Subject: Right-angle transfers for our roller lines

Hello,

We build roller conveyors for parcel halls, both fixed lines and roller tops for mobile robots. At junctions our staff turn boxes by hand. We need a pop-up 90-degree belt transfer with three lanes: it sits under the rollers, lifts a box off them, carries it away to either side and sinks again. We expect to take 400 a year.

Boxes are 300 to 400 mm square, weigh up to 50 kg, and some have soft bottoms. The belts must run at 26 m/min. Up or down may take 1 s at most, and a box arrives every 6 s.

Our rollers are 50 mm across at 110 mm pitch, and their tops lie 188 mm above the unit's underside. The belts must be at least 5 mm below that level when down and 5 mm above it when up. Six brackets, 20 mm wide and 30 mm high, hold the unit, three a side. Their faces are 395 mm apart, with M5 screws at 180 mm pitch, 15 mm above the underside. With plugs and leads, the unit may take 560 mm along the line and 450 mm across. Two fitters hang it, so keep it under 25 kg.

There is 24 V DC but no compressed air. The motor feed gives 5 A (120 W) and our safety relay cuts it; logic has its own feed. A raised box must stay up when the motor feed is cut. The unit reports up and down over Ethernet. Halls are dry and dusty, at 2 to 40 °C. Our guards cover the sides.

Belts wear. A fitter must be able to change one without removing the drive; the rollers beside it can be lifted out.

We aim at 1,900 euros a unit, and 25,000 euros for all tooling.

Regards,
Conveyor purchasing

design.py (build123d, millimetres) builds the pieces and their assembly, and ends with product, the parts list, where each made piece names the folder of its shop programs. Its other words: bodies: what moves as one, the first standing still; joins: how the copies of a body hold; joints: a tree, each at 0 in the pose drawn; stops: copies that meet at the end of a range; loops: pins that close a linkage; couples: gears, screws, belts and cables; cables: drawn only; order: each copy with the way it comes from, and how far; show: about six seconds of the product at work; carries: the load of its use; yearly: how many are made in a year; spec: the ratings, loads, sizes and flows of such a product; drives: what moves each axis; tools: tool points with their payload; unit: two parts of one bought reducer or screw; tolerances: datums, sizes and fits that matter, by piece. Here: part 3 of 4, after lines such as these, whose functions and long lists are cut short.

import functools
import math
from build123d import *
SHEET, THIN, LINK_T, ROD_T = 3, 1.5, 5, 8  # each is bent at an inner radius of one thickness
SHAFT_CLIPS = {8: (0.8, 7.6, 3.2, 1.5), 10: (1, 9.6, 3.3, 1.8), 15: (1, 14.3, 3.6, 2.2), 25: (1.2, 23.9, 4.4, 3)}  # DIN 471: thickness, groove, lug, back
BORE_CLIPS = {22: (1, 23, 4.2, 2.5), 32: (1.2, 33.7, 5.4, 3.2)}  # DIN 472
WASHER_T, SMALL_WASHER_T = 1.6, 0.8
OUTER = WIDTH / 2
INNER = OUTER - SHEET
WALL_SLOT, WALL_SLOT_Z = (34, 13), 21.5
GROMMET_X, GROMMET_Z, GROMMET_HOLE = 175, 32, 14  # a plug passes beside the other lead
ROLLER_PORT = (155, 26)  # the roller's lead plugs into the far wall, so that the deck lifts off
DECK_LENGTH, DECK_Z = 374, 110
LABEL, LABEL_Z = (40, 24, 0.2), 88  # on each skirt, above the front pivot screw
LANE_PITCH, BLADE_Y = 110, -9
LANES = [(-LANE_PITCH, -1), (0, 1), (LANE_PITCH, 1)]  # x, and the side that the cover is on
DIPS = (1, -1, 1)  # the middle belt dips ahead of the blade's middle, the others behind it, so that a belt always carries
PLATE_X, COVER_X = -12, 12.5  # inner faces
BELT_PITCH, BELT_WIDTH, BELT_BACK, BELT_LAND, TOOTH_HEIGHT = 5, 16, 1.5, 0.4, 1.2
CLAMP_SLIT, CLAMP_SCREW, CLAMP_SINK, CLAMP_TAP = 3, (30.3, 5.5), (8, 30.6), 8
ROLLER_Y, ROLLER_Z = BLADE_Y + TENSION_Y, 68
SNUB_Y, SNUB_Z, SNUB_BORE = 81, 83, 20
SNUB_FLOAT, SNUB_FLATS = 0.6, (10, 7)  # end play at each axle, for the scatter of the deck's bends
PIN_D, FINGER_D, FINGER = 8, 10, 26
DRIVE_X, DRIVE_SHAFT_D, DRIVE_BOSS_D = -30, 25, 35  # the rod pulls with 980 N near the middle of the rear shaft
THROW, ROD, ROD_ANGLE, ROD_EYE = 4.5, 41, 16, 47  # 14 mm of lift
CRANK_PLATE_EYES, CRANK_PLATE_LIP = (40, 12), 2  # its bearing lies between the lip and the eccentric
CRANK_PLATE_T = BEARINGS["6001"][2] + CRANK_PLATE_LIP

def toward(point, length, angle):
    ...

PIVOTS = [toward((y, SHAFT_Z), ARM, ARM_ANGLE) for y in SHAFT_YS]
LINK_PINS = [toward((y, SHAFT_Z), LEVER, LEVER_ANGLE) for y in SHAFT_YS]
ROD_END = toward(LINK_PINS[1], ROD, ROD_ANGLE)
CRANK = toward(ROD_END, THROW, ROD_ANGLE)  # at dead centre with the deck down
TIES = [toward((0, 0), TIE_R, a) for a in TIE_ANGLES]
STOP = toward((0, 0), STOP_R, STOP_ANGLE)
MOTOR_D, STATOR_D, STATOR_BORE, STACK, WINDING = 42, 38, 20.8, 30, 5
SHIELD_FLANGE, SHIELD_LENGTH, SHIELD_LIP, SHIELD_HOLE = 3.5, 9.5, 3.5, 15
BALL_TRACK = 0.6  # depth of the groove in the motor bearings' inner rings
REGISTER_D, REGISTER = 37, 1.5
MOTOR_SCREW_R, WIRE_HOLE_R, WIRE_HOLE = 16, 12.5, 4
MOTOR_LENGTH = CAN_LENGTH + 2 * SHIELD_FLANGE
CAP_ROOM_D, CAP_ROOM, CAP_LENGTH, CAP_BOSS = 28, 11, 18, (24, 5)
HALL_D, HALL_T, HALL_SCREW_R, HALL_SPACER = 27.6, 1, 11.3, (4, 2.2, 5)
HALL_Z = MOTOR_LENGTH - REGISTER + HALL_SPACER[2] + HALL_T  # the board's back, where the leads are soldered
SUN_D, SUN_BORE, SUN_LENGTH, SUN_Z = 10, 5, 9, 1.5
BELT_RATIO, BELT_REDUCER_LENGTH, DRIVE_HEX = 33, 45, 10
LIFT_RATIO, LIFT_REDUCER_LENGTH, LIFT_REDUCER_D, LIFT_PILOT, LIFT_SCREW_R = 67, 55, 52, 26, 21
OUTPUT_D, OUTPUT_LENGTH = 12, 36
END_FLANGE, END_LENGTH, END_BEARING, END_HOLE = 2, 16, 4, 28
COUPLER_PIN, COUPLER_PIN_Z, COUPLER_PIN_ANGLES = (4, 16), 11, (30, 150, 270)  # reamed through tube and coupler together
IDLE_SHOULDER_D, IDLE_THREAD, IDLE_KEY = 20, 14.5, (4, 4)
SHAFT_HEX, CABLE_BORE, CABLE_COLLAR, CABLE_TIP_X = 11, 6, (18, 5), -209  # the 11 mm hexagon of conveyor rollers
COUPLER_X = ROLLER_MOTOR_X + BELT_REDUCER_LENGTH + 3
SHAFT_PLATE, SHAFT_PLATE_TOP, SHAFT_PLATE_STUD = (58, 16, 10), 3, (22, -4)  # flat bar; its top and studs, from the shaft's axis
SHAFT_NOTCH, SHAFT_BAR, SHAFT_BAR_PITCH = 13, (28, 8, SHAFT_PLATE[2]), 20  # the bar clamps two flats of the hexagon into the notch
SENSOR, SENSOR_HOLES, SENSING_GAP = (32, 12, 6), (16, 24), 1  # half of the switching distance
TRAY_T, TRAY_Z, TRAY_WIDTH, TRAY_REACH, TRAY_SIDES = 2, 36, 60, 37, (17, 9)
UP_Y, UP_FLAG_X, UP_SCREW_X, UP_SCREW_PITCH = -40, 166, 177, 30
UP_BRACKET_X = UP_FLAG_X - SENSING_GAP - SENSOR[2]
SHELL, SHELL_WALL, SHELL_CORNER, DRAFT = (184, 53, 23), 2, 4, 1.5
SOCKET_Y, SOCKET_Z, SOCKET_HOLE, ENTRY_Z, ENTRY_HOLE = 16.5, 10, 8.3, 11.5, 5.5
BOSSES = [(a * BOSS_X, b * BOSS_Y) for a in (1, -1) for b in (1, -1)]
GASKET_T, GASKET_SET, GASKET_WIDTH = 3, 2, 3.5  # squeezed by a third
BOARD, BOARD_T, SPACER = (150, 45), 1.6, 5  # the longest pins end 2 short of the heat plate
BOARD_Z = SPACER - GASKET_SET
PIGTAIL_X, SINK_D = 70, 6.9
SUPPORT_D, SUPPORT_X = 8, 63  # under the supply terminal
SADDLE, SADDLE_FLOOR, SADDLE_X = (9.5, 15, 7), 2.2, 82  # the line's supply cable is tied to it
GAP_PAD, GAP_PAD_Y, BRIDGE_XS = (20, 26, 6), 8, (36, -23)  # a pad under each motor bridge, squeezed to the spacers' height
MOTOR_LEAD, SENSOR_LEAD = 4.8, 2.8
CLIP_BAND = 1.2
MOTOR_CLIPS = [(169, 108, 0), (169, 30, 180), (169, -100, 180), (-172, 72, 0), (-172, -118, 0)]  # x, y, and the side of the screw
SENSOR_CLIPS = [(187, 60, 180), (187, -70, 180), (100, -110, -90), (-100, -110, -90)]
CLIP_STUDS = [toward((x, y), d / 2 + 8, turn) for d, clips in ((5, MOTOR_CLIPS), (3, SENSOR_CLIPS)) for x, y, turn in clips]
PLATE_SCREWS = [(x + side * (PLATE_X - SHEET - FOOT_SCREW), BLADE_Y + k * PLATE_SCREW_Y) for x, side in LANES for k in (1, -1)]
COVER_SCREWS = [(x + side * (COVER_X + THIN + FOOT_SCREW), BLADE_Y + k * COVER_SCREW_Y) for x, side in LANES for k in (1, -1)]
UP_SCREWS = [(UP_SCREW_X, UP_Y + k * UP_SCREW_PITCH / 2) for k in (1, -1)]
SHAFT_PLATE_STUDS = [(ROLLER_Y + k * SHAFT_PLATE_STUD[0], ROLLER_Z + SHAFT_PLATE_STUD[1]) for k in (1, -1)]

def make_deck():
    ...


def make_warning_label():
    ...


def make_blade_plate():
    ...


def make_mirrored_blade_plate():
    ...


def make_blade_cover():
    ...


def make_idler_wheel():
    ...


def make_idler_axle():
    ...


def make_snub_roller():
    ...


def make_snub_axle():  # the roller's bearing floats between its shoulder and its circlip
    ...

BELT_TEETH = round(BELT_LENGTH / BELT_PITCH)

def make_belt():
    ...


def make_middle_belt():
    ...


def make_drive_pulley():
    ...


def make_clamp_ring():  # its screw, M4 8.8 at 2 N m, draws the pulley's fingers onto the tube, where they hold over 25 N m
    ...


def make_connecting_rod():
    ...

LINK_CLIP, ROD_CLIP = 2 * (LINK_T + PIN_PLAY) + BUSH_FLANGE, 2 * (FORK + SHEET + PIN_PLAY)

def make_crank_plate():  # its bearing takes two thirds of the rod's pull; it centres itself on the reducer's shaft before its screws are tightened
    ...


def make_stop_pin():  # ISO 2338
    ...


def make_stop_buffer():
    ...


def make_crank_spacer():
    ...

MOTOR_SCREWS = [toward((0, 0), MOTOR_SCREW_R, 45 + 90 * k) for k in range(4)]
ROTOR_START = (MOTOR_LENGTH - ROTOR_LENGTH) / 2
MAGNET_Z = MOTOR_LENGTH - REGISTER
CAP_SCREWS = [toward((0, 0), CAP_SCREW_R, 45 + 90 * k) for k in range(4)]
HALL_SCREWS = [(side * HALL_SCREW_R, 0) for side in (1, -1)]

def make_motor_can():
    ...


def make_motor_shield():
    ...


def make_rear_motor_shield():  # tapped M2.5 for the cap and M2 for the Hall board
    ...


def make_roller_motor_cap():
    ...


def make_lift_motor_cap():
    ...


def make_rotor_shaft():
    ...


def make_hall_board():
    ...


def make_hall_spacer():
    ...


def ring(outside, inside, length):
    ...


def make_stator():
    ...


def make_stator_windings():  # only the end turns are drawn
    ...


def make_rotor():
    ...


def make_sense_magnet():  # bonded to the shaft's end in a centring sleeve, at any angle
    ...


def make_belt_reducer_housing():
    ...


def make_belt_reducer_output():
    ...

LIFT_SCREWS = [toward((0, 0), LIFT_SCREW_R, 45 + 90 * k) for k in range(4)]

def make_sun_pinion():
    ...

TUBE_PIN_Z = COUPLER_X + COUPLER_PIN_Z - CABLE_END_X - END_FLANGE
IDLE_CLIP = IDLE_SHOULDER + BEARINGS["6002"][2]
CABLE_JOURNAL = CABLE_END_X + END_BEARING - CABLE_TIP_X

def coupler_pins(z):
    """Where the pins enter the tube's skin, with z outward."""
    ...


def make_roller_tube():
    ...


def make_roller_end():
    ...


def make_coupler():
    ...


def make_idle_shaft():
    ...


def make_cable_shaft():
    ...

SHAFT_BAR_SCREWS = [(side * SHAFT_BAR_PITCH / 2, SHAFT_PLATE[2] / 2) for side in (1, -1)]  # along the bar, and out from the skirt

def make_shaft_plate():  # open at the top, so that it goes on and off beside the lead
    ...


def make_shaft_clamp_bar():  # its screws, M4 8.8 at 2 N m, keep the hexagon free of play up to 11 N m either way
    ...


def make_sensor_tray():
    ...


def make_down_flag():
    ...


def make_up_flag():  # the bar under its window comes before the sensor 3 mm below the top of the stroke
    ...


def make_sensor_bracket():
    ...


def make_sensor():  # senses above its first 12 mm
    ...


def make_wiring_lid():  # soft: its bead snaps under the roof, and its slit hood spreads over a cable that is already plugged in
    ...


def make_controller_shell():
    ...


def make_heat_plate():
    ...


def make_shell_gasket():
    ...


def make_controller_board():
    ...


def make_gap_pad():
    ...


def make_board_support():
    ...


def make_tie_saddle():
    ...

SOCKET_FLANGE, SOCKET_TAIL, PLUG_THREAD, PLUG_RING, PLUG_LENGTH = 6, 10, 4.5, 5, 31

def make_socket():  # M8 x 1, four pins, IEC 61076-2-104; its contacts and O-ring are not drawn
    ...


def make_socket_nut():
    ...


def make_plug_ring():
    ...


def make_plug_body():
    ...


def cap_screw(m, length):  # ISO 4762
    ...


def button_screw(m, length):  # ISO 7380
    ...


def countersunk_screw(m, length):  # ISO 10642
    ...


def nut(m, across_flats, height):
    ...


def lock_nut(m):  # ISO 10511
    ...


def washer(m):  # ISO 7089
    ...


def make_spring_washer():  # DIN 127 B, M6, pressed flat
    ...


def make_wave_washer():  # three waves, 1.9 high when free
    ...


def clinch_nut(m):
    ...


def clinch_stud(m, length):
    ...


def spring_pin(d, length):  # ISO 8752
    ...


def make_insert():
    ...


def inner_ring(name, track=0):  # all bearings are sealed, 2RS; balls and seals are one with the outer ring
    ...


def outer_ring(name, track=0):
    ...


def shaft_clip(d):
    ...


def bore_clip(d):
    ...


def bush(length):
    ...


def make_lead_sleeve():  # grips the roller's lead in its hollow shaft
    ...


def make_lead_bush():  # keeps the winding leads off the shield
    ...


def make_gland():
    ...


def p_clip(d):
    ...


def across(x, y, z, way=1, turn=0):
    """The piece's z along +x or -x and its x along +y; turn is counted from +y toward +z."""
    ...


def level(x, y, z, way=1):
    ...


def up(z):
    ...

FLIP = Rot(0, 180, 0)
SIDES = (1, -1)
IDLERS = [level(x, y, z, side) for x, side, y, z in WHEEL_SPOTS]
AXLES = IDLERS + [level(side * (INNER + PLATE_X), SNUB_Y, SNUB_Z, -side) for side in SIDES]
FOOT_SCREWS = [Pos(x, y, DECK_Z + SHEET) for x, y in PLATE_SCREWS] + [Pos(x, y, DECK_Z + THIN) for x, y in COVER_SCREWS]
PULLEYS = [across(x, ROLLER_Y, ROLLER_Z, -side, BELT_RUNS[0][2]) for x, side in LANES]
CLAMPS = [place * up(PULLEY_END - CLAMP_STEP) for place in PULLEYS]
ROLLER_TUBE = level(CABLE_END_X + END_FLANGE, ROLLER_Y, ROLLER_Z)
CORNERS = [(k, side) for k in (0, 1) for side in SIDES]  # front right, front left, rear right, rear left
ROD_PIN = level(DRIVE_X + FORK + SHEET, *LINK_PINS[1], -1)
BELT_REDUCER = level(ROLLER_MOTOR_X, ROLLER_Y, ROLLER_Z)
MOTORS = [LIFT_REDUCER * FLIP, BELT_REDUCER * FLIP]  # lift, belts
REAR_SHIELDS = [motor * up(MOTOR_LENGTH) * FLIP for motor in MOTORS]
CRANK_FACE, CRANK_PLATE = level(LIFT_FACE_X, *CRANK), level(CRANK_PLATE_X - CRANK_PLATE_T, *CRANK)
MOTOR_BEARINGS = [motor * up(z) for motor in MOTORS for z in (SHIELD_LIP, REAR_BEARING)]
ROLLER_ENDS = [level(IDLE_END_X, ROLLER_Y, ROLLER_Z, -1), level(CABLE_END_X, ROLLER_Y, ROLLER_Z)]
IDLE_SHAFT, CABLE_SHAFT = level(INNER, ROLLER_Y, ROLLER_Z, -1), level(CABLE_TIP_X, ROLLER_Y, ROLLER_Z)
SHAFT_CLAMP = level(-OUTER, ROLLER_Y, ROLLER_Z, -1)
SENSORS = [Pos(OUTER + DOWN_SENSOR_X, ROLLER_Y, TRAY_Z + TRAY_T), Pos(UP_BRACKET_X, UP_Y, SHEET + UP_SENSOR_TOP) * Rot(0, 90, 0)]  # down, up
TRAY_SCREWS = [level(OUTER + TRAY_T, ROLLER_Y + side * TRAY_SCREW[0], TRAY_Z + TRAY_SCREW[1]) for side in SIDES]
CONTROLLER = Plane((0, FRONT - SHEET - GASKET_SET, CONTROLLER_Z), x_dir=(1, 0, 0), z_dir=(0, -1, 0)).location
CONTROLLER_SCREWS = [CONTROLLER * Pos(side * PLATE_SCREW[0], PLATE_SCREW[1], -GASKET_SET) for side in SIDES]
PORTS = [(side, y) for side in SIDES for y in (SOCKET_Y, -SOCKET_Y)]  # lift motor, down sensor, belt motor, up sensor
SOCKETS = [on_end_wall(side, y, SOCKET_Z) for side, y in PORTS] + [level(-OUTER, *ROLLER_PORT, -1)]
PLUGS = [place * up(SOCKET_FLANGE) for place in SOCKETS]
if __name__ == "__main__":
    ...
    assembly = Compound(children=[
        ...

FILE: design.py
        across(DRIVE_X + ROD_T / 2, *ROD_END, -1, ROD_ANGLE + 180) * make_connecting_rod(),  # Connecting rod-1
        level(DRIVE_X + ROD_T / 2, *LINK_PINS[1]) * bush(7.5),  # Rod bush-1
        ROD_PIN * up(ROD_CLIP) * shaft_clip(PIN_D),  # Rod circlip-1
        CRANK_FACE * Pos(*STOP) * FLIP * make_stop_pin(),  # Stop pin-1
        CRANK_FACE * Pos(*STOP, -LINK_T) * FLIP * make_stop_buffer(),  # Stop buffer-1
        CRANK_PLATE * make_crank_plate(),  # Crank plate-1
        CRANK_PLATE * up(CRANK_PLATE_LIP) * outer_ring("6001"),  # Crank bearing outer ring-1
        CRANK_PLATE * up(CRANK_PLATE_LIP) * inner_ring("6001"),  # Crank bearing inner ring-1
        *[CRANK_PLATE * Pos(x, y, CRANK_PLATE_T) * make_crank_spacer() for x, y in TIES],  # Crank spacer
        *[CRANK_FACE * Pos(x, y) * cap_screw(5, 35) for x, y in TIES],  # Crank plate screw, thread lock
        *[motor * make_motor_shield() for motor in MOTORS],  # Motor shield
        *[motor * Pos(x, y, SHIELD_LENGTH) * cap_screw(2.5, 12) for motor in MOTORS for x, y in MOTOR_SCREWS],  # Shield screw, thread lock
        *[place * make_rear_motor_shield() for place in REAR_SHIELDS],  # Rear motor shield
        *[place * Pos(0, WIRE_HOLE_R, SHIELD_LENGTH) * make_lead_bush() for place in REAR_SHIELDS],  # Lead bush
        *[motor * up(SHIELD_FLANGE) * make_motor_can() for motor in MOTORS],  # Motor can
        *[motor * up((MOTOR_LENGTH - STACK) / 2) * make_stator() for motor in MOTORS],  # Stator
        *[motor * up((MOTOR_LENGTH - STACK) / 2) * make_stator_windings() for motor in MOTORS],  # Stator windings
        *[motor * up(ROTOR_START) * make_rotor() for motor in MOTORS],  # Rotor
        *[motor * make_rotor_shaft() for motor in MOTORS],  # Rotor shaft
        *[place * inner_ring("626", BALL_TRACK) for place in MOTOR_BEARINGS],  # Motor bearing inner ring
        *[place * outer_ring("626", BALL_TRACK) for place in MOTOR_BEARINGS],  # Motor bearing outer ring
        *[motor * up(MOTOR_LENGTH - SHIELD_LIP) * make_wave_washer() for motor in MOTORS],  # Wave washer
        *[motor * up(MAGNET_Z) * make_sense_magnet() for motor in MOTORS],  # Hall magnet
        *[motor * up(HALL_Z) * FLIP * make_hall_board() for motor in MOTORS],  # Hall encoder board
        *[motor * Pos(x, y, MOTOR_LENGTH - REGISTER) * make_hall_spacer() for motor in MOTORS for x, y in HALL_SCREWS],  # Hall board spacer
        *[motor * Pos(x, y, HALL_Z) * cap_screw(2, 10) for motor in MOTORS for x, y in HALL_SCREWS],  # Hall board screw, thread lock
        *[motor * Pos(x, y, MOTOR_LENGTH + CAP_LENGTH) * cap_screw(2.5, 25) for motor in MOTORS for x, y in CAP_SCREWS],  # Cap screw, thread lock
        MOTORS[0] * up(MOTOR_LENGTH) * make_lift_motor_cap(),  # Lift motor cap-1
        MOTORS[0] * up(MOTOR_LENGTH + CAP_LENGTH) * make_gland(),  # Cable gland-1
        MOTORS[1] * up(MOTOR_LENGTH) * make_roller_motor_cap(),  # Roller motor cap-1
        BELT_REDUCER * make_belt_reducer_housing(),  # Belt reducer housing-1
        BELT_REDUCER * make_belt_reducer_output(),  # Belt reducer output-1
        BELT_REDUCER * up(SUN_Z) * make_sun_pinion(),  # Belt reducer sun-1
        ROLLER_TUBE * make_roller_tube(),  # Roller tube-1
        *[ROLLER_TUBE * place * up(-0.2) * spring_pin(*COUPLER_PIN) for place in coupler_pins(TUBE_PIN_Z)],  # Coupler pin
        level(COUPLER_X, ROLLER_Y, ROLLER_Z) * make_coupler(),  # Coupler-1
        *[place * make_roller_end() for place in ROLLER_ENDS],  # Roller end
        *[place * up(END_BEARING) * inner_ring("6002") for place in ROLLER_ENDS],  # Roller bearing inner ring
        *[place * up(END_BEARING) * outer_ring("6002") for place in ROLLER_ENDS],  # Roller bearing outer ring
        *[place * up(END_BEARING) * FLIP * bore_clip(32) for place in ROLLER_ENDS],  # Roller bore circlip
        IDLE_SHAFT * make_idle_shaft(),  # Idle shaft-1
        CABLE_SHAFT * make_cable_shaft(),  # Cable shaft-1
        CABLE_SHAFT * make_lead_sleeve(),  # Lead sleeve-1
        IDLE_SHAFT * up(IDLE_CLIP) * shaft_clip(15),  # Roller shaft circlip-1
        CABLE_SHAFT * up(CABLE_JOURNAL) * FLIP * shaft_clip(15),  # Roller shaft circlip-2
        *[place * make_drive_pulley() for place in PULLEYS],  # Drive pulley
        *[place * make_clamp_ring() for place in CLAMPS],  # Clamp ring
        *[place * Pos(*CLAMP_SCREW) * Rot(-90, 0, 0) * cap_screw(4, 16) for place in CLAMPS],  # Clamp screw, thread lock
        level(OUTER, ROLLER_Y, ROLLER_Z) * washer(8),  # Roller washer-1
        level(OUTER + WASHER_T + THIN, ROLLER_Y, ROLLER_Z) * nut(8, 13, 6.8),  # Roller nut, thread lock-1
        SHAFT_CLAMP * make_shaft_plate(),  # Shaft plate-1
        *[level(-INNER, y, z, -1) * clinch_stud(5, 25) for y, z in SHAFT_PLATE_STUDS],  # Shaft plate stud
        *[level(-OUTER - SHAFT_PLATE[2], y, z, -1) * lock_nut(5) for y, z in SHAFT_PLATE_STUDS],  # Shaft plate nut
        SHAFT_CLAMP * Pos(0, SHAFT_HEX / 2) * make_shaft_clamp_bar(),  # Shaft clamp bar-1
        *[SHAFT_CLAMP * Pos(x, SHAFT_HEX / 2 + SHAFT_BAR[1], z) * Rot(-90, 0, 0) * cap_screw(4, 20) for x, z in SHAFT_BAR_SCREWS],  # Shaft clamp screw, thread lock
        Location() * make_deck(),  # Deck-1
        *[level(side * OUTER, PIVOTS[0][0], LABEL_Z, side) * make_warning_label() for side in SIDES],  # Warning label
        *[Pos(x, y, DECK_Z - SHEET) * FLIP * clinch_nut(6) for x, y in PLATE_SCREWS + COVER_SCREWS],  # Clinch nut
        *[Pos(x, y, DECK_Z - SHEET - THIN) * FLIP * clinch_nut(6) for x, y in UP_SCREWS],  # Clinch nut
        level(0, SNUB_Y, SNUB_Z) * make_snub_roller(),  # Snub roller-1
        *[Pos(x, BLADE_Y, DECK_Z) * Rot(0, 0, 90 - 90 * dip) * make_mirrored_blade_plate() for (x, _), dip in zip(LANES[:2], DIPS)],  # Mirrored blade plate
        Pos(LANES[2][0], BLADE_Y, DECK_Z) * make_blade_plate(),  # Blade plate-1
        *[Pos(x, BLADE_Y, DECK_Z) * Rot(0, 0, 90 - 90 * side) * make_blade_cover() for x, side in LANES],  # Blade cover
        *[place * washer(6) for place in FOOT_SCREWS],  # Foot washer
        *[place * up(WASHER_T) * make_spring_washer() for place in FOOT_SCREWS],  # Spring washer
        *[place * up(2 * WASHER_T) * cap_screw(6, 16) for place in FOOT_SCREWS],  # Foot screw
        *[place * FLIP * make_idler_wheel() for place in IDLERS],  # Idler wheel
        *[place * FLIP * up(3) * bore_clip(22) for place in IDLERS],  # Wheel circlip
        *[place * make_idler_axle() for place in IDLERS],  # Idler axle
        *[level(side * INNER, SNUB_Y, SNUB_Z, side) * make_snub_axle() for side in SIDES],  # Snub axle
        *[place * up(-3) * inner_ring("6900") for place in AXLES],  # Idler bearing inner ring
        *[place * up(-3) * outer_ring("6900") for place in AXLES],  # Idler bearing outer ring
        *[place * up(3) * shaft_clip(10) for place in IDLERS],  # Axle circlip
        *[place * up(3 + SNUB_FLOAT) * shaft_clip(10) for place in AXLES[len(IDLERS):]],  # Axle circlip
        *[place * up(PLATE_X - SHEET) * FLIP * button_screw(6, 12) for place in AXLES],  # Axle screw, thread lock
        *[level(x, 0, 0) * make_belt() for x, _ in LANES[::2]],  # Belt
        level(LANES[1][0], 0, 0) * make_middle_belt(),  # Middle belt-1
        Pos(OUTER, ROLLER_Y, TRAY_Z) * make_sensor_tray(),  # Sensor tray-1
        *[SENSORS[0] * Pos(x, 0, -TRAY_T) * FLIP * clinch_nut(3) for x in SENSOR_HOLES],  # Sensor clinch nut
        *[place * button_screw(5, 8) for place in TRAY_SCREWS],  # Tray screw, thread lock
        Pos(OUTER + WASHER_T, ROLLER_Y, ROLLER_Z) * make_down_flag(),  # Down flag-1
        Pos(UP_FLAG_X, UP_Y, DECK_Z - SHEET) * make_up_flag(),  # Up flag-1
        *[Pos(x, y, DECK_Z) * button_screw(6, 10) for x, y in UP_SCREWS],  # Flag screw, thread lock
        Pos(UP_BRACKET_X, UP_Y, SHEET) * make_sensor_bracket(),  # Sensor bracket-1
        *[place * make_sensor() for place in SENSORS],  # Inductive sensor
        *[place * Pos(x, 0, SENSOR[2] - 3) * cap_screw(3, 8) for place in SENSORS for x in SENSOR_HOLES],  # Sensor screw, thread lock
        CONTROLLER * up(-GASKET_SET - SHEET) * make_heat_plate(),  # Heat plate-1

        CONTROLLER * up(-GASKET_SET) * make_shell_gasket(),  # Shell gasket-1
        CONTROLLER * make_controller_shell(),  # Controller shell-1
        CONTROLLER * up(BOARD_Z) * make_controller_board(),  # Controller board-1
        *[CONTROLLER * Pos(x, GAP_PAD_Y, -GASKET_SET) * make_gap_pad() for x in BRIDGE_XS],  # Thermal pad
        CONTROLLER * Pos(SUPPORT_X, 0, -GASKET_SET) * make_board_support(),  # Board support-1
        *[CONTROLLER * Pos(x, y, -GASKET_SET) * ring(6, 3.2, SPACER) for x, y in BOSSES],  # Board spacer
        *[CONTROLLER * Pos(x, y, BOARD_Z + BOARD_T) * FLIP * make_insert() for x, y in BOSSES],  # Shell insert
        *[CONTROLLER * Pos(x, y, 0.09 - GASKET_SET - SHEET) * FLIP * countersunk_screw(3, 16) for x, y in BOSSES],  # Shell screw
        *[place * button_screw(4, 10) for place in CONTROLLER_SCREWS],  # Controller screw, thread lock
        CONTROLLER * Pos(SADDLE_X, 0, -GASKET_SET) * make_tie_saddle(),  # Tie saddle-1
        CONTROLLER * Pos(SADDLE_X, 0, SADDLE_FLOOR - GASKET_SET) * button_screw(3, 5),  # Saddle screw-1
        *[CONTROLLER * Rot(0, 0, 90 - 90 * side) * make_wiring_lid() for side in SIDES],  # Wiring lid
        *[place * make_socket() for place in SOCKETS],  # M8 socket
        *[place * up(-SHELL_WALL) * FLIP * make_socket_nut() for place in SOCKETS[:-1]],  # Socket nut
        SOCKETS[-1] * up(-SHEET) * FLIP * make_socket_nut(),  # Socket nut-5
        *[place * make_plug_ring() for place in PLUGS],  # M8 plug ring
        *[place * make_plug_body() for place in PLUGS],  # M8 plug
        *[Pos(x, y, SHEET) * Rot(0, 0, turn) * p_clip(5) for x, y, turn in MOTOR_CLIPS],  # Motor lead clip
        *[Pos(x, y, SHEET) * Rot(0, 0, turn) * p_clip(3) for x, y, turn in SENSOR_CLIPS],  # Sensor lead clip
        *[Pos(x, y, SHEET + 2 * CLIP_BAND + 0.02) * lock_nut(4) for x, y in CLIP_STUDS],  # Clip nut
    ])


# ================================================================ product
def some(name, *numbers):
    return [f"{name}-{n}" for n in numbers]


def each(name, count):
    return some(name, *range(1, count + 1))


def sheet_piece(folder, finish="black paint", material="mild steel S235"):
    return {"folder": folder, "material": material, "finish": finish}


def steel_piece(folder, material="free-cutting steel 11SMnPb30", finish="zinc steel"):
    return {"folder": folder, "material": material, "finish": finish}


def light_piece(folder, material="aluminium 6061-T6", finish="aluminium"):
    return {"folder": folder, "material": material, "finish": finish}


def bought(name, material, finish, grams, **more):
    return {"bought": name, "material": material, "finish": finish, "grams": grams, **more}


def thread(male, d, pitch, start, end):
    return {"male": male, "d": d, "pitch": pitch, "from": list(start), "to": list(end)}


def shaft_circlip(d, grams):
    t, groove = SHAFT_CLIPS[d][:2]
    return bought(f"shaft circlip DIN 471 {d} x {t}, groove {groove} x {t + 0.1:.1f}", "spring steel", "blackened spring steel", grams, flexible=True)


def bore_circlip(d, grams):
    t, groove = BORE_CLIPS[d][:2]
    return bought(f"bore circlip DIN 472 {d} x {t}, groove {groove} x {t + 0.1:.1f}", "spring steel", "blackened spring steel", grams, flexible=True)


def plain_bush(length, grams):
    return bought(f"flanged plain bush 8 x 10 x {length}, flange 15, plastic", "filled pa6 with solid lubricant", "dark grey plastic", grams)


MOTOR = "frameless brushless motor 38 x 30, two poles, 24 V 50 W, 0.12 N m, 3.5 A"
MOTOR_BEARING = "ball bearing 626-2RS C3, 6 x 19 x 6"
LIFT_GEAR, BELT_GEAR = f"planetary reducer {LIFT_REDUCER_D} mm, {LIFT_RATIO}:1, 12 N m, keyed shaft {OUTPUT_D} x {OUTPUT_LENGTH}", f"planetary reducer {MOTOR_D} mm, {BELT_RATIO}:1, 7.5 N m"
SOCKET, PLUG = "M8 panel socket, 4 pins, 30 V 5 A, for 0.5 mm2 cores, with O-ring and nut", "M8 plug, 4 pins, 30 V 5 A, moulded on its lead"
BELT = f"timing belt T5, {BELT_WIDTH} wide, pin-joined, {BELT_TEETH * BELT_PITCH} long, {BELT_TEETH} teeth, polyurethane with nylon-faced teeth and a grip cover"
MOTOR_FACE = [thread(False, 2.5, 0.45, (x, y, 0.2 - REGISTER), (x, y, 6.2 - REGISTER)) for x, y in MOTOR_SCREWS]
LIFT_FACE = [thread(False, 5, 0.8, (x, y, LIFT_REDUCER_LENGTH), (x, y, LIFT_REDUCER_LENGTH - 9)) for x, y in LIFT_SCREWS]

PIECES = {
    "Base": sheet_piece("base"),
    "Deck": sheet_piece("deck"),
    "Blade plate": sheet_piece("blade_plate"),
    "Mirrored blade plate": sheet_piece("mirrored_blade_plate"),
    "Blade cover": sheet_piece("blade_cover", material="steel DC01"),
    "Motor bracket": sheet_piece("motor_bracket", "zinc steel"),
    "Floor rail": sheet_piece("floor_rail", "blackened steel"),  # zinc, passivated black
    "Sensor bracket": sheet_piece("sensor_bracket"),
    "Up flag": sheet_piece("up_flag", material="steel DC01"),
    "Down flag": sheet_piece("down_flag", "zinc steel", "steel DC01"),
    "Sensor tray": sheet_piece("sensor_tray", "zinc steel"),
    "Lift arm": sheet_piece("lift_arm", "zinc steel"),
    "Link lever": sheet_piece("link_lever", "zinc steel"),
    "Drive lever": sheet_piece("drive_lever", "zinc steel"),
    "Link bar": sheet_piece("link_bar", "zinc steel"),
    "Connecting rod": sheet_piece("connecting_rod", "zinc steel"),
    "Crank plate": sheet_piece("crank_plate", "zinc steel"),
    "Rock shaft": steel_piece("rock_shaft", "structural steel S355"),
    "Drive shaft": steel_piece("drive_shaft", "structural steel S355"),
    "Shaft plate": steel_piece("shaft_plate", "structural steel S355"),
    "Shaft clamp bar": steel_piece("shaft_clamp_bar", "structural steel S355"),
    "Link pin": steel_piece("link_pin", "stainless steel 303", "stainless steel"),
    "Rod pin": steel_piece("rod_pin", "stainless steel 303", "stainless steel"),
    "Pivot stud": steel_piece("pivot_stud", "stainless steel 303", "stainless steel"),
    "Stop post": steel_piece("stop_post"),
    "Eccentric": steel_piece("eccentric", "steel C45", "blackened steel"),
    "Idler axle": steel_piece("idler_axle"),
    "Snub axle": steel_piece("snub_axle"),
    "Rotor shaft": steel_piece("rotor_shaft", "steel C45", "steel"),
    "Roller tube": steel_piece("roller_tube", "mild steel S235"),
    "Idle shaft": steel_piece("idle_shaft"),
    "Cable shaft": steel_piece("cable_shaft"),
    "Bearing hub": light_piece("bearing_hub"),
    "Idler wheel": light_piece("idler_wheel"),
    "Snub roller": light_piece("snub_roller"),
    "Drive pulley": light_piece("drive_pulley"),
    "Clamp ring": light_piece("clamp_ring"),
    "Roller end": light_piece("roller_end"),
    "Coupler": steel_piece("coupler", finish="blackened steel"),  # phosphated
    "Motor can": light_piece("motor_can"),
    "Motor shield": light_piece("motor_shield"),
    "Rear motor shield": light_piece("rear_motor_shield"),
    "Lift motor cap": light_piece("lift_motor_cap"),
    "Roller motor cap": light_piece("roller_motor_cap"),
    "Heat plate": light_piece("heat_plate", "aluminium 5052-H32"),
    "Controller shell": {"folder": "controller_shell", "material": "PC V0", "finish": "#e4e6ea plastic"},  # milky, so that the lamps show through it
    "Wiring lid": {"folder": "wiring_lid", "material": "silicone", "finish": "#d9dce0 rubber"},
    "Shell gasket": {"folder": "shell_gasket", "material": "foam", "finish": "light grey rubber"},
    "Controller board": {"folder": "controller_board", "material": "FR4", "finish": "green plastic"},
    "Hall encoder board": {"folder": "hall_encoder_board", "material": "FR4", "finish": "green plastic"},
    **dict.fromkeys(("Belt", "Middle belt"), bought(BELT, "rubber", "#4aa3d8 rubber", 42, flexible=True)),  # polyurethane on steel cords
    "Stator": bought(MOTOR, "electrical steel", "steel", 150),
    "Stator windings": bought(MOTOR, "copper", "copper", 40),
    "Rotor": bought(MOTOR, "neodymium magnet", "nickel", 63),
    "Hall magnet": bought("disc magnet 6 x 2.5, magnetised across, neodymium", "neodymium magnet", "nickel", 0.53),
    "Lift reducer housing": bought(LIFT_GEAR, "steel", "blackened steel", 520, threads=MOTOR_FACE + LIFT_FACE),
    "Lift reducer output": bought(LIFT_GEAR, "steel", "steel", 177),
    "Lift reducer sun": bought(LIFT_GEAR, "steel", "steel", 3.5),
    "Belt reducer housing": bought(BELT_GEAR, "steel", "blackened steel", 250, threads=MOTOR_FACE),
    "Belt reducer output": bought(BELT_GEAR, "steel", "steel", 115),
    "Belt reducer sun": bought(BELT_GEAR, "steel", "steel", 3.5),
    "Inductive sensor": bought("flat inductive proximity sensor 32 x 12 x 6, switches at 2 mm, 10-30 V 9 mA, PNP, normally open", "PBT-GF30", "black plastic", 5),
    "M8 socket": bought(SOCKET, "brass", "nickel", 4, threads=[thread(True, 8, 0.5, (0, 0, 0), (0, 0, -SOCKET_TAIL)), thread(False, 8, 1, (0, 0, SOCKET_FLANGE), (0, 0, 1))]),
    "Socket nut": bought("panel nut M8 x 0.5, 10 across flats", "brass", "nickel", 0.6, threads=[thread(False, 8, 0.5, (0, 0, 0), (0, 0, 2))]),
    "M8 plug ring": bought(PLUG, "brass", "nickel", 3, threads=[thread(True, 8, 1, (0, 0, 0), (0, 0, -PLUG_THREAD))]),
    "M8 plug": bought(PLUG, "TPU", "black plastic", 3),
    "Tie saddle": bought("nylon cable tie saddle 15 x 9.5 x 7, M3", "pa6", "white plastic", 0.6),
    "Warning label": bought("self-adhesive polycarbonate label 40 x 24 x 0.2, printed: crushed hand, lower or prop the deck and lock off the motor feed", "PC V0", "#f2c200 plastic", 0.23),
    "Stop buffer": bought("polyurethane buffer sleeve 6 x 10 x 9, 90 Shore A", "rubber", "black rubber", 0.54),
    "Crank spacer": bought("steel round spacer M5 x 22, plain, outside 10", "steel", "zinc steel", 9.8),
    "Hall board spacer": bought("aluminium round spacer M2 x 5, plain, outside 4", "aluminium", "aluminium", 0.12),
    "Coupler pin": bought("slotted spring pin ISO 8752 4 x 16, heavy duty, 11.24 kN", "spring steel", "oiled spring steel", 0.933),
    "Bracket pin": bought("slotted spring pin ISO 8752 5 x 12, heavy duty, 17.54 kN", "spring steel", "oiled spring steel", 1.09),
    "Wave washer": bought("wave spring washer for bearing 626, 18.6 x 15.3 x 0.25, 1.9 free, 25 N", "spring steel", "bright steel", 0.172, flexible=True),
    "Grommet": bought("slit nylon snap bushing for a 14 mm hole, bore 11.4, 3 mm panel", "pa6", "black plastic", 0.42, flexible=True),
    "Slot grommet": bought("oval rubber grommet for a 34 x 13 slot, 3 mm panel", "rubber", "black rubber", 1.1, flexible=True),
    "Lead sleeve": bought("rubber strain-relief sleeve for a 4.8 mm lead in a 6 mm bore", "rubber", "black rubber", 0.35, flexible=True),
    "Lead bush": bought("nylon shoulder bush 2.8 x 4 x 8, flange 5.4", "pa6", "white plastic", 0.07),
    "Board support": bought("self-adhesive nylon board support post 8 x 5", "pa6", "white plastic", 0.28),
    "Thermal pad": bought("thermal gap pad 20 x 26 x 6, 3 W/mK, self-adhesive", "silicone", "grey rubber", 6),
    "Board spacer": bought("aluminium round spacer M3 x 5, plain, outside 6", "aluminium", "aluminium", 0.27),
    "Motor lead clip": bought("nylon P-clip 5 mm, 10 wide, M4, black", "pa6", "black plastic", 0.6, flexible=True),
    "Sensor lead clip": bought("nylon P-clip 3 mm, 10 wide, M4, black", "pa6", "black plastic", 0.5, flexible=True),
    "Parallel key": bought("parallel key DIN6885 A 4 x 4 x 16, steel C45", "steel C45", "steel", 1.9),
    "Spring washer": bought("spring lock washer M6, DIN 127 B, 6.1 x 11.8 x 1.6", "spring steel", "zinc steel", 0.855),
    "Link bush": plain_bush(5.5, 0.37),
    "Arm bush": plain_bush(5.5, 0.37),
    "Rod bush": plain_bush(7.5, 0.45),
    "Link circlip": shaft_circlip(8, 0.235),
    "Pivot circlip": shaft_circlip(8, 0.235),
    "Rod circlip": shaft_circlip(8, 0.235),
    "Axle circlip": shaft_circlip(10, 0.427),
    "Roller shaft circlip": shaft_circlip(15, 0.718),
    "Eccentric circlip": shaft_circlip(25, 1.838),
    "Wheel circlip": bore_circlip(22, 1.012),
    "Roller bore circlip": bore_circlip(32, 2.277),
    **{f"{use} bearing {part} ring": {"bought": f"BEARING {size}", "finish": "stainless steel"} for use, size in (("Hub", 6001), ("Crank", 6001), ("Rod", 6805), ("Roller", 6002), ("Idler", 6900)) for part in ("inner", "outer")},
    "Motor bearing inner ring": bought(MOTOR_BEARING, "bearing steel 100Cr6", "stainless steel", 2.4),
    "Motor bearing outer ring": bought(MOTOR_BEARING, "bearing steel 100Cr6", "stainless steel", 5.8),
    "Shell insert": {"bought": "INSERT M3x4"},
    "Stop pin": {"bought": "ISO2338 6x14", "finish": "steel"},
    "Cable gland": {"bought": "GLAND M12"},
    **{name: {"bought": size, "finish": "zinc steel"} for name, size in {
        "Clinch stud": "STUD M6x15", "Motor stud": "STUD M6x25", "Shaft plate stud": "STUD M5x25", "Clip stud": "STUD M4x12",
        "Clinch nut": "CLINCH M6", "Tray clinch nut": "CLINCH M5", "Controller clinch nut": "CLINCH M4", "Sensor clinch nut": "CLINCH M3",
        "Hub screw": "ISO4762 M4x20", "Pivot screw, thread lock": "ISO4762 M6x12", "Foot screw": "ISO4762 M6x16", "Shield screw, thread lock": "ISO4762 M2.5x12", "Sensor screw, thread lock": "ISO4762 M3x8",
        "Reducer screw, thread lock": "ISO7380 M5x12", "Axle screw, thread lock": "ISO7380 M6x12", "Tray screw, thread lock": "ISO7380 M5x8", "Flag screw, thread lock": "ISO7380 M6x10",
        "Controller screw, thread lock": "ISO7380 M4x10", "Shell screw": "ISO10642 M3x16", "Eccentric set screw, thread lock": "ISO4026 M3x6", "Saddle screw": "ISO7380 M3x5",
        "Clamp screw, thread lock": "ISO4762 M4x16", "Shaft clamp screw, thread lock": "ISO4762 M4x20", "Crank plate screw, thread lock": "ISO4762 M5x35", "Cap screw, thread lock": "ISO4762 M2.5x25", "Hall board screw, thread lock": "ISO4762 M2x10",
        "Hub nut": "ISO10511 M4", "Clip nut": "ISO10511 M4", "Shaft plate nut": "ISO7040 M5", "Bracket nut": "ISO7040 M6", "Roller nut, thread lock": "ISO4032 M8",
        "Hub washer": "ISO7089 M4", "Pivot washer": "ISO7089 M6", "Bracket washer": "ISO7089 M6", "Foot washer": "ISO7089 M6", "Roller washer": "ISO7089 M8"}.items()},
}

# ---------------------------------------------------------------- what moves
X, Y, Z = [1, 0, 0], [0, 1, 0], [0, 0, 1]
WHEELS = range(1, len(IDLERS) + 1)
SNUBS = (len(IDLERS) + 1, len(IDLERS) + 2)
PER_LANE = len(IDLERS) // len(LANES)
SHAFTS = ["Rock shaft-1", "Drive shaft-1"]
PLATES = ["Mirrored blade plate-1", "Mirrored blade plate-2", "Blade plate-1"]
BELTS = ["Belt-1", "Middle belt-1", "Belt-2"]


def way(axis, sign):
    return [sign * a for a in axis]


def rocker(k):
    ends = (2 * k + 1, 2 * k + 2)
    return [SHAFTS[k]] + [copy for name in ("Lift arm", "Link lever", "Link pin", "Link circlip", "Arm bush", "Hub bearing inner ring") for copy in some(name, *ends)]


def rotor(n, sun):
    return [f"Rotor-{n}", f"Rotor shaft-{n}", f"Hall magnet-{n}", *some("Motor bearing inner ring", 2 * n - 1, 2 * n), sun]


BODIES = {
    "base": ["Base-1"],
    "crank": ["Lift reducer output-1", "Parallel key-1", "Eccentric-1", "Eccentric set screw, thread lock-1", "Rod bearing inner ring-1", "Eccentric circlip-1", "Crank bearing inner ring-1"],
    "lift rotor": rotor(1, "Lift reducer sun-1"),
    "rod": ["Connecting rod-1", "Rod bearing outer ring-1", "Rod bush-1"],
    "front rocker": rocker(0),
    "rear rocker": rocker(1) + [*each("Drive lever", 2), "Rod pin-1", "Rod circlip-1"],  # the rod pin is a slip fit in the fork, and free to turn
    "right link": ["Link bar-1", *some("Link bush", 1, 3)],
    "left link": ["Link bar-2", *some("Link bush", 2, 4)],
    # the belts rise with the deck, and run round on it
    "deck": ["Deck-1", *PLATES, *BELTS, "Up flag-1", "Down flag-1", "Shaft plate-1", "Shaft clamp bar-1", "Roller washer-1", "Roller nut, thread lock-1", "Idle shaft-1", "Cable shaft-1", "Lead sleeve-1", "Roller motor cap-1", "Belt reducer housing-1",
             "Motor can-2", "Stator-2", "Stator windings-2", "Hall encoder board-2", "Lead bush-2", "Wave washer-2", "Motor shield-2", "Rear motor shield-2",
             *[copy for name in ("Motor bearing outer ring", "Hall board spacer", "Hall board screw, thread lock") for copy in some(name, 3, 4)],
             *[copy for name in ("Shield screw, thread lock", "Cap screw, thread lock") for copy in some(name, 5, 6, 7, 8)],
             *[copy for name, count in {"Clinch nut": 14, "Flag screw, thread lock": 2, "Shaft plate stud": 2, "Shaft plate nut": 2, "Shaft clamp screw, thread lock": 2, "Roller bearing inner ring": 2, "Roller shaft circlip": 2, "Blade cover": 3,
                                        "Pivot stud": 4, "Pivot circlip": 4, "Pivot washer": 4, "Pivot screw, thread lock": 4, "Foot washer": 12, "Spring washer": 12, "Foot screw": 12,
                                        "Idler axle": 27, "Snub axle": 2, "Idler bearing inner ring": 29, "Axle circlip": 29, "Axle screw, thread lock": 29,
                                        "Warning label": 2}.items() for copy in each(name, count)]],
    "roller": ["Roller tube-1", "Coupler-1", "Belt reducer output-1", *each("Roller end", 2), *each("Roller bearing outer ring", 2), *each("Roller bore circlip", 2),
               *[copy for name in ("Coupler pin", "Drive pulley", "Clamp ring", "Clamp screw, thread lock") for copy in each(name, 3)]],
    "roller rotor": rotor(2, "Belt reducer sun-1"),
    "snub roller": ["Snub roller-1", *some("Idler bearing outer ring", *SNUBS)],
    **{f"idler {n}": [f"Idler wheel-{n}", f"Idler bearing outer ring-{n}", f"Wheel circlip-{n}"] for n in WHEELS},
}


def hinge(name, on, moves, x, centre, **more):
    return {"name": name, "type": "hinge", "on": on, "moves": moves, "at": [x, *centre], "axis": X, **more}


def pin(first, second, x, centre):
    return {"between": [first, second], "at": [x, *centre], "axis": X}


def pairs(first, second, how):
    return [[a, b, how] for a, b in zip(first, second)]


BASE_CLINCHES = {"Clinch stud": 8, "Motor stud": 4, "Clip stud": len(CLIP_STUDS), "Tray clinch nut": 2, "Controller clinch nut": 2}
CORNER_SHAFTS = [SHAFTS[k] for k, _ in CORNERS]
PINNED = ["Base-1", "Floor rail-1", "Motor bracket-1"]
JOINS = [
    # studs and nuts clinch themselves into the sheet as they are pressed
    *[[copy, "Base-1", "press"] for name, count in BASE_CLINCHES.items() for copy in each(name, count)],
    *pairs(each("Clinch nut", 14), ["Deck-1"] * 12 + ["Up flag-1"] * 2, "press"),
    *pairs(each("Shaft plate stud", 2) + each("Sensor clinch nut", 2), ["Deck-1"] * 2 + ["Sensor tray-1"] * 2, "press"),
    *pairs(each("Lift arm", 4) + each("Link lever", 4), CORNER_SHAFTS * 2, "weld"),
    *pairs(each("Drive lever", 2), ["Drive shaft-1"] * 2, "weld"),
    *pairs(each("Link pin", 4), each("Link lever", 4), "press"),
    *pairs(each("Arm bush", 4), each("Lift arm", 4), "press"),
    *pairs(each("Link bush", 4), some("Link bar", 1, 2, 1, 2), "press"),
    *pairs(["Rod bush-1", "Rod bearing outer ring-1"], ["Connecting rod-1"] * 2, "press"),
    ["Rod bearing inner ring-1", "Eccentric-1", "press"],
    *pairs(each("Hub bearing outer ring", 4), each("Bearing hub", 4), "press"),
    *pairs(each("Hub bearing inner ring", 4), CORNER_SHAFTS, "press"),  # with a sleeve that bears on both rings
    *pairs(["Crank bearing outer ring-1", "Stop pin-1", "Stop buffer-1"], ["Crank plate-1", "Motor bracket-1", "Stop pin-1"], "press"),
    *[[copy, plate, "press"] for copy in each("Bracket pin", 2) for plate in PINNED],
    *pairs(each("Motor shield", 2) + each("Rear motor shield", 2), each("Motor can", 2) * 2, "press"),
    *pairs(each("Stator", 2), each("Motor can", 2), "glue"),
    *pairs(each("Rotor", 2) + each("Hall magnet", 2), each("Rotor shaft", 2) * 2, "glue"),
    *pairs(["Lift reducer sun-1", "Belt reducer sun-1"], each("Rotor shaft", 2), "press"),
    *pairs(each("Motor bearing inner ring", 4), some("Rotor shaft", 1, 1, 2, 2), "press"),
    *pairs(each("Lead bush", 2), each("Rear motor shield", 2), "press"),  # a thumb's push; the windings keep it from coming out
    ["Cable shaft-1", "Roller motor cap-1", "press"],
    *pairs(["Shaft plate-1", "Shaft clamp bar-1"], ["Cable shaft-1"] * 2, "clamp"),
    ["Lead sleeve-1", "Cable shaft-1", "press"],  # the rubber holds by its squeeze
    *pairs(each("Roller end", 2) + each("Coupler pin", 3), ["Roller tube-1"] * 5, "press"),
    *pairs(each("Coupler pin", 3), ["Coupler-1"] * 3, "press"),
    *pairs(each("Clamp ring", 3) + each("Drive pulley", 3), each("Drive pulley", 3) + ["Roller tube-1"] * 3, "clamp"),
    *pairs(each("Roller bearing outer ring", 2), each("Roller end", 2), "press"),
    *pairs(each("Idler bearing outer ring", 29), each("Idler wheel", 27) + ["Snub roller-1"] * 2, "press"),
    *pairs(each("Shell insert", 4), ["Controller shell-1"] * 4, "press"),  # knurled, and melted in
    *pairs(["Slot grommet-1"] + each("Grommet", 2) + each("Wiring lid", 2), ["Base-1"] * 3 + ["Controller shell-1"] * 2, "snap"),
    *pairs(each("Thermal pad", 2) + ["Board support-1"] + each("Warning label", 2), ["Heat plate-1"] * 3 + ["Deck-1"] * 2, "glue"),  # they are self-adhesive
]


# ---------------------------------------------------------------- order of assembly
def put(copies, side=None, travel=30, **more):
    step = {"put": [copies] if isinstance(copies, str) else copies, **more}
    return {**step, "from": side, "travel": travel} if side else step


def group(name, *steps):
    return {"group": name, "steps": list(steps)}


def bearing(use, n):
    return [f"{use} bearing inner ring-{n}", f"{use} bearing outer ring-{n}"]


def rocker_steps(k):
    ends = [(n, way(X, side), way(X, -side)) for n, side in zip((2 * k + 1, 2 * k + 2), SIDES)]
    steps = [put(SHAFTS[k])] + ([put("Drive lever-1", X, 230), put("Drive lever-2", way(X, -1), 180)] if k else [])
    steps += [step for n, out, _ in ends for step in (put(f"Link lever-{n}", out, 80), put(f"Lift arm-{n}", out, 35))]  # then welded in a jig, and plated
    steps += [step for n, out, back in ends for step in (put(f"Link pin-{n}", out, 20), put(f"Arm bush-{n}", out, 10), put(f"Pivot stud-{n}", out, 15), put(f"Pivot circlip-{n}", back, 6))]
    steps = [group(f"rocker {k + 1}", *steps), put(f"@rocker {k + 1}", Z, 80)]
    for n, out, back in ends:
        steps += [group(f"hub {n}", put(f"Bearing hub-{n}"), put(bearing("Hub", n), out, 12)), put(f"@hub {n}", out, 16),
                  put(some("Hub washer", 2 * n - 1, 2 * n), out, 5), put(some("Hub screw", 2 * n - 1, 2 * n), out, 22), put(some("Hub nut", 2 * n - 1, 2 * n), path=[way(back, 8), way(Z, 40)])]
    return steps


def motor_steps(n, use, front, cap, *on_cap):
    rear, two, four = way(front, -1), (2 * n - 1, 2 * n), range(4 * n - 3, 4 * n + 1)
    return [put([f"{use} reducer {part}-1" for part in ("housing", "output", "sun")]), put(f"Motor shield-{n}", rear, 10), put(some("Shield screw, thread lock", *four), rear, 14),
            # the sun comes with its reducer, but is pressed onto the rotor's shaft before that goes in
            group(f"rotor {n}", put(f"Rotor shaft-{n}"), put(f"Rotor-{n}", rear, 55), put(bearing("Motor", 2 * n - 1), front, 22), put(bearing("Motor", 2 * n), rear, 14), put(f"Hall magnet-{n}", rear, 5)),
            put(f"@rotor {n}", rear, 30),
            group(f"stator {n}", put(f"Motor can-{n}"), put([f"Stator-{n}", f"Stator windings-{n}"], rear, 52)), put(f"@stator {n}", rear, 70),
            group(f"rear shield {n}", put(f"Rear motor shield-{n}"), put([f"Lead bush-{n}", f"Wave washer-{n}"], front, 10)), put(f"@rear shield {n}", rear, 20),  # the winding leads come out through the bush
            put(some("Hall board spacer", *two), rear, 8), put(f"Hall encoder board-{n}", rear, 8), put(some("Hall board screw, thread lock", *two), rear, 12),
            # Windings and lead are soldered on the board's open back. Current through U and V then holds the rotor while the board stores that angle as its zero, which times the motor.
            group(f"cap {n}", put(cap), *on_cap), put(f"@cap {n}", rear, 20), put(some("Cap screw, thread lock", *four), rear, 27)]


def roller_end_steps(n, out):
    return [put(f"Roller end-{n}"), put(bearing("Roller", n), out, 16), put(f"Roller bore circlip-{n}", out, 6)]


def blade_steps(lane):
    open_side, back = way(X, LANES[lane][1]), way(X, -LANES[lane][1])
    wheels = range(PER_LANE * lane + 1, PER_LANE * (lane + 1) + 1)
    steps = [put(PLATES[lane])]
    for n in wheels:
        steps += [group(f"idler {n}", put(f"Idler wheel-{n}"), put(bearing("Idler", n), back, 15), put(f"Wheel circlip-{n}", back, 10),
                        put(f"Idler axle-{n}", back, 20), put(f"Axle circlip-{n}", open_side, 10)), put(f"@idler {n}", open_side, 30)]
    steps += [put(some("Axle screw, thread lock", *wheels), back, 14)]
    return [group(f"blade {lane + 1}", *steps), put(f"@blade {lane + 1}", Z, 20)]


def foot_steps(*numbers):
    return [put(some(name, *numbers), Z, 20) for name in ("Foot washer", "Spring washer", "Foot screw")]


def port_way(side, sign=1):
    return [sign * side * math.cos(math.radians(DRAFT)), -sign * math.sin(math.radians(DRAFT)), 0]


ORDER = [
    put("Base-1"), put([copy for name, count in BASE_CLINCHES.items() if "stud" in name for copy in each(name, count)], way(Z, -1), 22),
    put(each("Tray clinch nut", 2), way(X, -1), 8), put(each("Controller clinch nut", 2), Y, 8),
    put(each("Stop post", 4), Z, 15), put("Floor rail-1", Z, 25), put(some("Bracket nut", 7, 8), Z, 12), put("Slot grommet-1", X, 10),
    put("M8 socket-5", way(X, -1), 14), put("Socket nut-5", X, 11),
    put(each("Grommet", 2), way(Y, -1), 10),  # grommets and clips are closed round the leads as these are laid
    put(each("Motor lead clip", len(MOTOR_CLIPS)) + each("Sensor lead clip", len(SENSOR_CLIPS)), Z, 12), put(each("Clip nut", len(CLIP_STUDS)), Z, 10),
    group("up sensor", put("Sensor bracket-1"), put("Inductive sensor-2", X, 10), put(some("Sensor screw, thread lock", 3, 4), X, 12)), put("@up sensor", Z, 15), put(some("Bracket nut", 5, 6), Z, 12),
    group("lift motor", *motor_steps(1, "Lift", way(X, -1), "Lift motor cap-1", put("Cable gland-1", X, 10)),
          group("bracket", put("Motor bracket-1"), put("Stop pin-1", way(X, -1), 8), put("Stop buffer-1", way(X, -1), 11)), put("@bracket", way(X, -1), 40), put(each("Reducer screw, thread lock", 4), way(X, -1), 14),
          put("Parallel key-1", [0, *toward((0, 0), -1, ROD_ANGLE)], 5),
          group("rod", put("Connecting rod-1"), put("Rod bush-1", X, 10), put(bearing("Rod", 1), way(X, -1), 10), put("Eccentric-1", X, 22), put("Eccentric circlip-1", way(X, -1), 12)),
          put("@rod", way(X, -1), 30), put("Eccentric set screw, thread lock-1", [0, *toward((0, 0), -1, ROD_ANGLE)], 8),
          put(each("Crank spacer", 3), way(X, -1), 25), group("crank plate", put("Crank plate-1"), put(bearing("Crank", 1), X, 10)), put("@crank plate", way(X, -1), 12),
          put(each("Crank plate screw, thread lock", 3), X, 37)),
    put("@lift motor", Z, 90), put(each("Bracket washer", 4), Z, 60), put(each("Bracket nut", 4), Z, 60),
    *rocker_steps(0), *rocker_steps(1), put("Rod pin-1", path=[way(X, 22), way(Y, -30), way(Z, 70)]), put("Rod circlip-1", way(X, -1), 6),
    *[step for n, side in zip((1, 2), SIDES) for step in (group(f"link {n}", put(f"Link bar-{n}"), put(some("Link bush", n, n + 2), way(X, side), 8)), put(f"@link {n}", path=[way(X, -9.5 * side), way(Z, 10), way(Y, -330)]),
                                                          put(some("Link circlip", n, n + 2), way(X, -side), 6))],
    put(each("Bracket pin", 2), way(Z, -1), 14),  # the dead centre is set, the nuts are tightened to 8 N m, and floor, rail and bracket are drilled and reamed as one from below
    group("deck", put("Deck-1"), put(each("Clinch nut", 12), way(Z, -1), 8), put(each("Shaft plate stud", 2), X, 27),
          put("Warning label-1", X, 10), put("Warning label-2", way(X, -1), 10),
          group("up flag", put("Up flag-1"), put(some("Clinch nut", 13, 14), way(Z, -1), 8)), put("@up flag", way(Z, -1), 20), put(each("Flag screw, thread lock", 2), Z, 12),
          group("roller", put("Roller tube-1"), put("Coupler-1", X, 215),  # on a mandrel that sets its depth
                *[put(f"Coupler pin-{n}", list((ROLLER_TUBE * place).z_axis.direction), 18) for n, place in enumerate(coupler_pins(0), 1)],
                group("belt motor", *motor_steps(2, "Belt", X, "Roller motor cap-1", put("Cable shaft-1", way(X, -1), 15), put("Lead sleeve-1", way(X, -1), 12))), put("@belt motor", way(X, -1), 175),
                group("cable end", *roller_end_steps(2, way(X, -1))), put("@cable end", way(X, -1), 55), put("Roller shaft circlip-2", way(X, -1), 40),  # these pass over the lead and its straight plug
                group("idle end", *roller_end_steps(1, X), put("Idle shaft-1", X, 25), put("Roller shaft circlip-1", way(X, -1), 8)), put("@idle end", X, 20),
                *[step for n, side, travel in ((2, 1, 235), (3, 1, 125), (1, -1, 145)) for step in (
                    group(f"pulley {n}", put(f"Drive pulley-{n}"), put(f"Clamp ring-{n}", way(X, -side), 14)), put(f"@pulley {n}", way(X, side), travel),
                    put(f"Clamp screw, thread lock-{n}", list(CLAMPS[n - 1].y_axis.direction), 30))]),
          put("@roller", path=[[-IDLE_THREAD - 0.5, 0, 0], [0, 0, -60]]),
          put("Shaft plate-1", way(X, -1), 24), put("Shaft clamp bar-1", Z, 15), put(each("Shaft clamp screw, thread lock", 2), Z, 22), put(each("Shaft plate nut", 2), way(X, -1), 14),
          put("Roller washer-1", X, 15), put("Down flag-1", X, 15), put("Roller nut, thread lock-1", X, 12),
          group("snub roller", put("Snub roller-1"), *[step for n, side in zip(SNUBS, SIDES) for step in (
              group(f"snub end {n}", put(f"Snub axle-{n - len(IDLERS)}"), put(bearing("Idler", n), way(X, -side), 12), put(f"Axle circlip-{n}", way(X, -side), 6)), put(f"@snub end {n}", way(X, side), 14))]),
          put("@snub roller", [0, 0.6, -0.8], 60), *[put(f"Axle screw, thread lock-{n}", way(X, side), 14) for n, side in zip(SNUBS, SIDES)],
          *[step for lane in range(len(LANES)) for step in blade_steps(lane)], *foot_steps(*range(1, 7)),
          put(BELTS, in_place="threaded"),  # open, round pulley and wheels; then pinned and tensioned to 50 N. A worn belt draws its successor in, with only the cover off
          *[put(f"Blade cover-{n}", path=[way(X, 5 * side), way(Z, 75)]) for n, (_, side) in enumerate(LANES, 1)], *foot_steps(*range(7, 13))),
    put("@deck", Z, 90),
    *[put(some(name, *numbers), way(X, side), 14) for numbers, side in (((1, 3), 1), ((2, 4), -1)) for name in ("Pivot washer", "Pivot screw, thread lock")],
    group("down sensor", put("Sensor tray-1"), put(each("Sensor clinch nut", 2), way(Z, -1), 8), put("Inductive sensor-1", Z, 20), put(some("Sensor screw, thread lock", 1, 2), Z, 12)), put("@down sensor", X, 25), put(each("Tray screw, thread lock", 2), X, 10),
    group("controller", put("Controller shell-1"), put(each("Shell insert", 4), Y, 10),
          *[step for numbers, side in (((1, 2), 1), ((3, 4), -1)) for step in (put(some("M8 socket", *numbers), port_way(side), 14), put(some("Socket nut", *numbers), port_way(side, -1), 11))],
          put("Controller board-1", Y, 10), put(each("Board spacer", 4) + ["Shell gasket-1"], Y, 10),
          group("heat plate", put("Heat plate-1"), put(each("Thermal pad", 2) + ["Board support-1", "Tie saddle-1"], way(Y, -1), 10), put("Saddle screw-1", way(Y, -1), 8)),
          put("@heat plate", Y, 10), put(each("Shell screw", 4), Y, 18)),
    put("@controller", way(Y, -1), 20), put(each("Controller screw, thread lock", 2), way(Y, -1), 10), put(each("Wiring lid", 2), way(Y, -1), 25),
    *[put([f"M8 plug ring-{n}", f"M8 plug-{n}"], port_way(side), 10) for n, (side, _) in enumerate(PORTS, 1)],
    put(["M8 plug ring-5", "M8 plug-5"], way(X, -1), 10),
]


# ---------------------------------------------------------------- leads
def spot(place, x=0, y=0, z=0):
    return tuple((place * Pos(x, y, z)).position)


def lead(d, corners, on_deck=0):
    """A lead along corners, bent at a little over three diameters; its first on_deck points rise with the deck."""
    corners = [Vector(c) for c in corners]
    ways = [(b - a).normalized() for a, b in zip(corners, corners[1:])]
    points = [(corners[0], ways[0])]
    for corner, comes, goes in zip(corners[1:], ways, ways[1:]):
        reach = 3.2 * d * math.tan(math.radians(comes.get_angle(goes)) / 2)
        points += [(corner - comes * reach, comes), (corner + goes * reach, goes)] if reach > 1 else [(corner, goes)]
    points.append((corners[-1], ways[-1]))
    return {"d": d, "finish": "black rubber", "through": [["deck" if k < on_deck else "base", [round(v, 2) for v in p], [round(v, 3) for v in w]] for k, (p, w) in enumerate(points)]}


MOTOR_LEAD_Z, SENSOR_LEAD_Z = SHEET + CLIP_BAND + 2.5, SHEET + CLIP_BAND + 1.5
MOTOR_ENTRY_Z, SENSOR_ENTRY_Z = GROMMET_Z + 1.5, GROMMET_Z - 2.4


def motor_loop(port):
    """From inside the grommet to the plug; the right leads hang in a spare loop at the corner."""
    side, end = PORTS[port][0], spot(PLUGS[port], z=PLUG_LENGTH)
    loop = [(GROMMET_X, -208, MOTOR_ENTRY_Z), (206, -208, MOTOR_ENTRY_Z), (206, -208, 2.6), (183, -208, 2.6)] if side > 0 else [(-GROMMET_X, -211, MOTOR_ENTRY_Z)]
    return [(side * GROMMET_X, -168, MOTOR_ENTRY_Z), *loop, spot(PLUGS[port], z=PLUG_LENGTH + 9), end]


def sensor_loop(port):
    side, end = PORTS[port][0], spot(PLUGS[port], z=PLUG_LENGTH)
    loop = [(GROMMET_X, -201.5, SENSOR_ENTRY_Z), (200, -201.5, SENSOR_ENTRY_Z), (200, -201.5, 2), (184, -201.5, 2)] if side > 0 else [(-GROMMET_X, -205, SENSOR_ENTRY_Z), (-GROMMET_X, -206, 6)]
    return [(side * GROMMET_X, -176, SENSOR_ENTRY_Z), *loop, spot(PLUGS[port], z=PLUG_LENGTH + 12), end]


DOWN_LEAD = spot(SENSORS[0], SENSOR[0], 0, SENSOR[2] / 2)
UP_LEAD = spot(SENSORS[1], SENSOR[0], 0, SENSOR[2] / 2)
CABLES = [
    lead(MOTOR_LEAD, [spot(MOTORS[0], z=HALL_Z), (169, *CRANK), (169, 122, MOTOR_LEAD_Z), (169, -130, MOTOR_LEAD_Z), *motor_loop(0)]),
    lead(SENSOR_LEAD, [DOWN_LEAD, (246, *DOWN_LEAD[1:]), (246, 62, 40), (210, 106, WALL_SLOT_Z), (185, 106, WALL_SLOT_Z), (187, 78, SENSOR_LEAD_Z), (187, -125, SENSOR_LEAD_Z), *sensor_loop(1)]),
    lead(MOTOR_LEAD, [spot(MOTORS[1], z=HALL_Z), (-230, ROLLER_Y, ROLLER_Z), (-230, 40, 14), (-252, 105, 14), spot(PLUGS[-1], z=PLUG_LENGTH + 18), spot(PLUGS[-1], z=PLUG_LENGTH)], on_deck=3),
    lead(MOTOR_LEAD, [spot(SOCKETS[-1], z=-SOCKET_TAIL - 1), (-169, *ROLLER_PORT), (-172, 84, MOTOR_LEAD_Z), (-172, -134, MOTOR_LEAD_Z), *motor_loop(2)]),
    lead(SENSOR_LEAD, [UP_LEAD, (*UP_LEAD[:2], SENSOR_LEAD_Z), (UP_LEAD[0], -72, SENSOR_LEAD_Z), (132, -110, SENSOR_LEAD_Z), (-135, -110, SENSOR_LEAD_Z), (-168, -150, SENSOR_LEAD_Z), *sensor_loop(3)]),
    # three winding leads in a motor, and four cores behind a socket, are each drawn as one
    *[lead(2.6, [spot(motor, 0, WIRE_HOLE_R, z) for z in ((MOTOR_LENGTH + STACK) / 2 + WINDING - 1, HALL_Z - HALL_T)], on_deck=2 * k) for k, motor in enumerate(MOTORS)],
    *[lead(2, [spot(socket, z=-SOCKET_TAIL - 1), spot(CONTROLLER, side * PIGTAIL_X, y, SOCKET_Z), spot(CONTROLLER, side * PIGTAIL_X, y, BOARD_Z + BOARD_T)]) for socket, (side, y) in zip(SOCKETS, PORTS)],
]


def held(*fits, as_drawn=()):
    return {"general": "ISO 2768-mK", "features": [*[{"at": [0, 0, z], "d": d, "size": band, "ra": 0.8} for d, band, *zs in fits for z in zs], *as_drawn]}
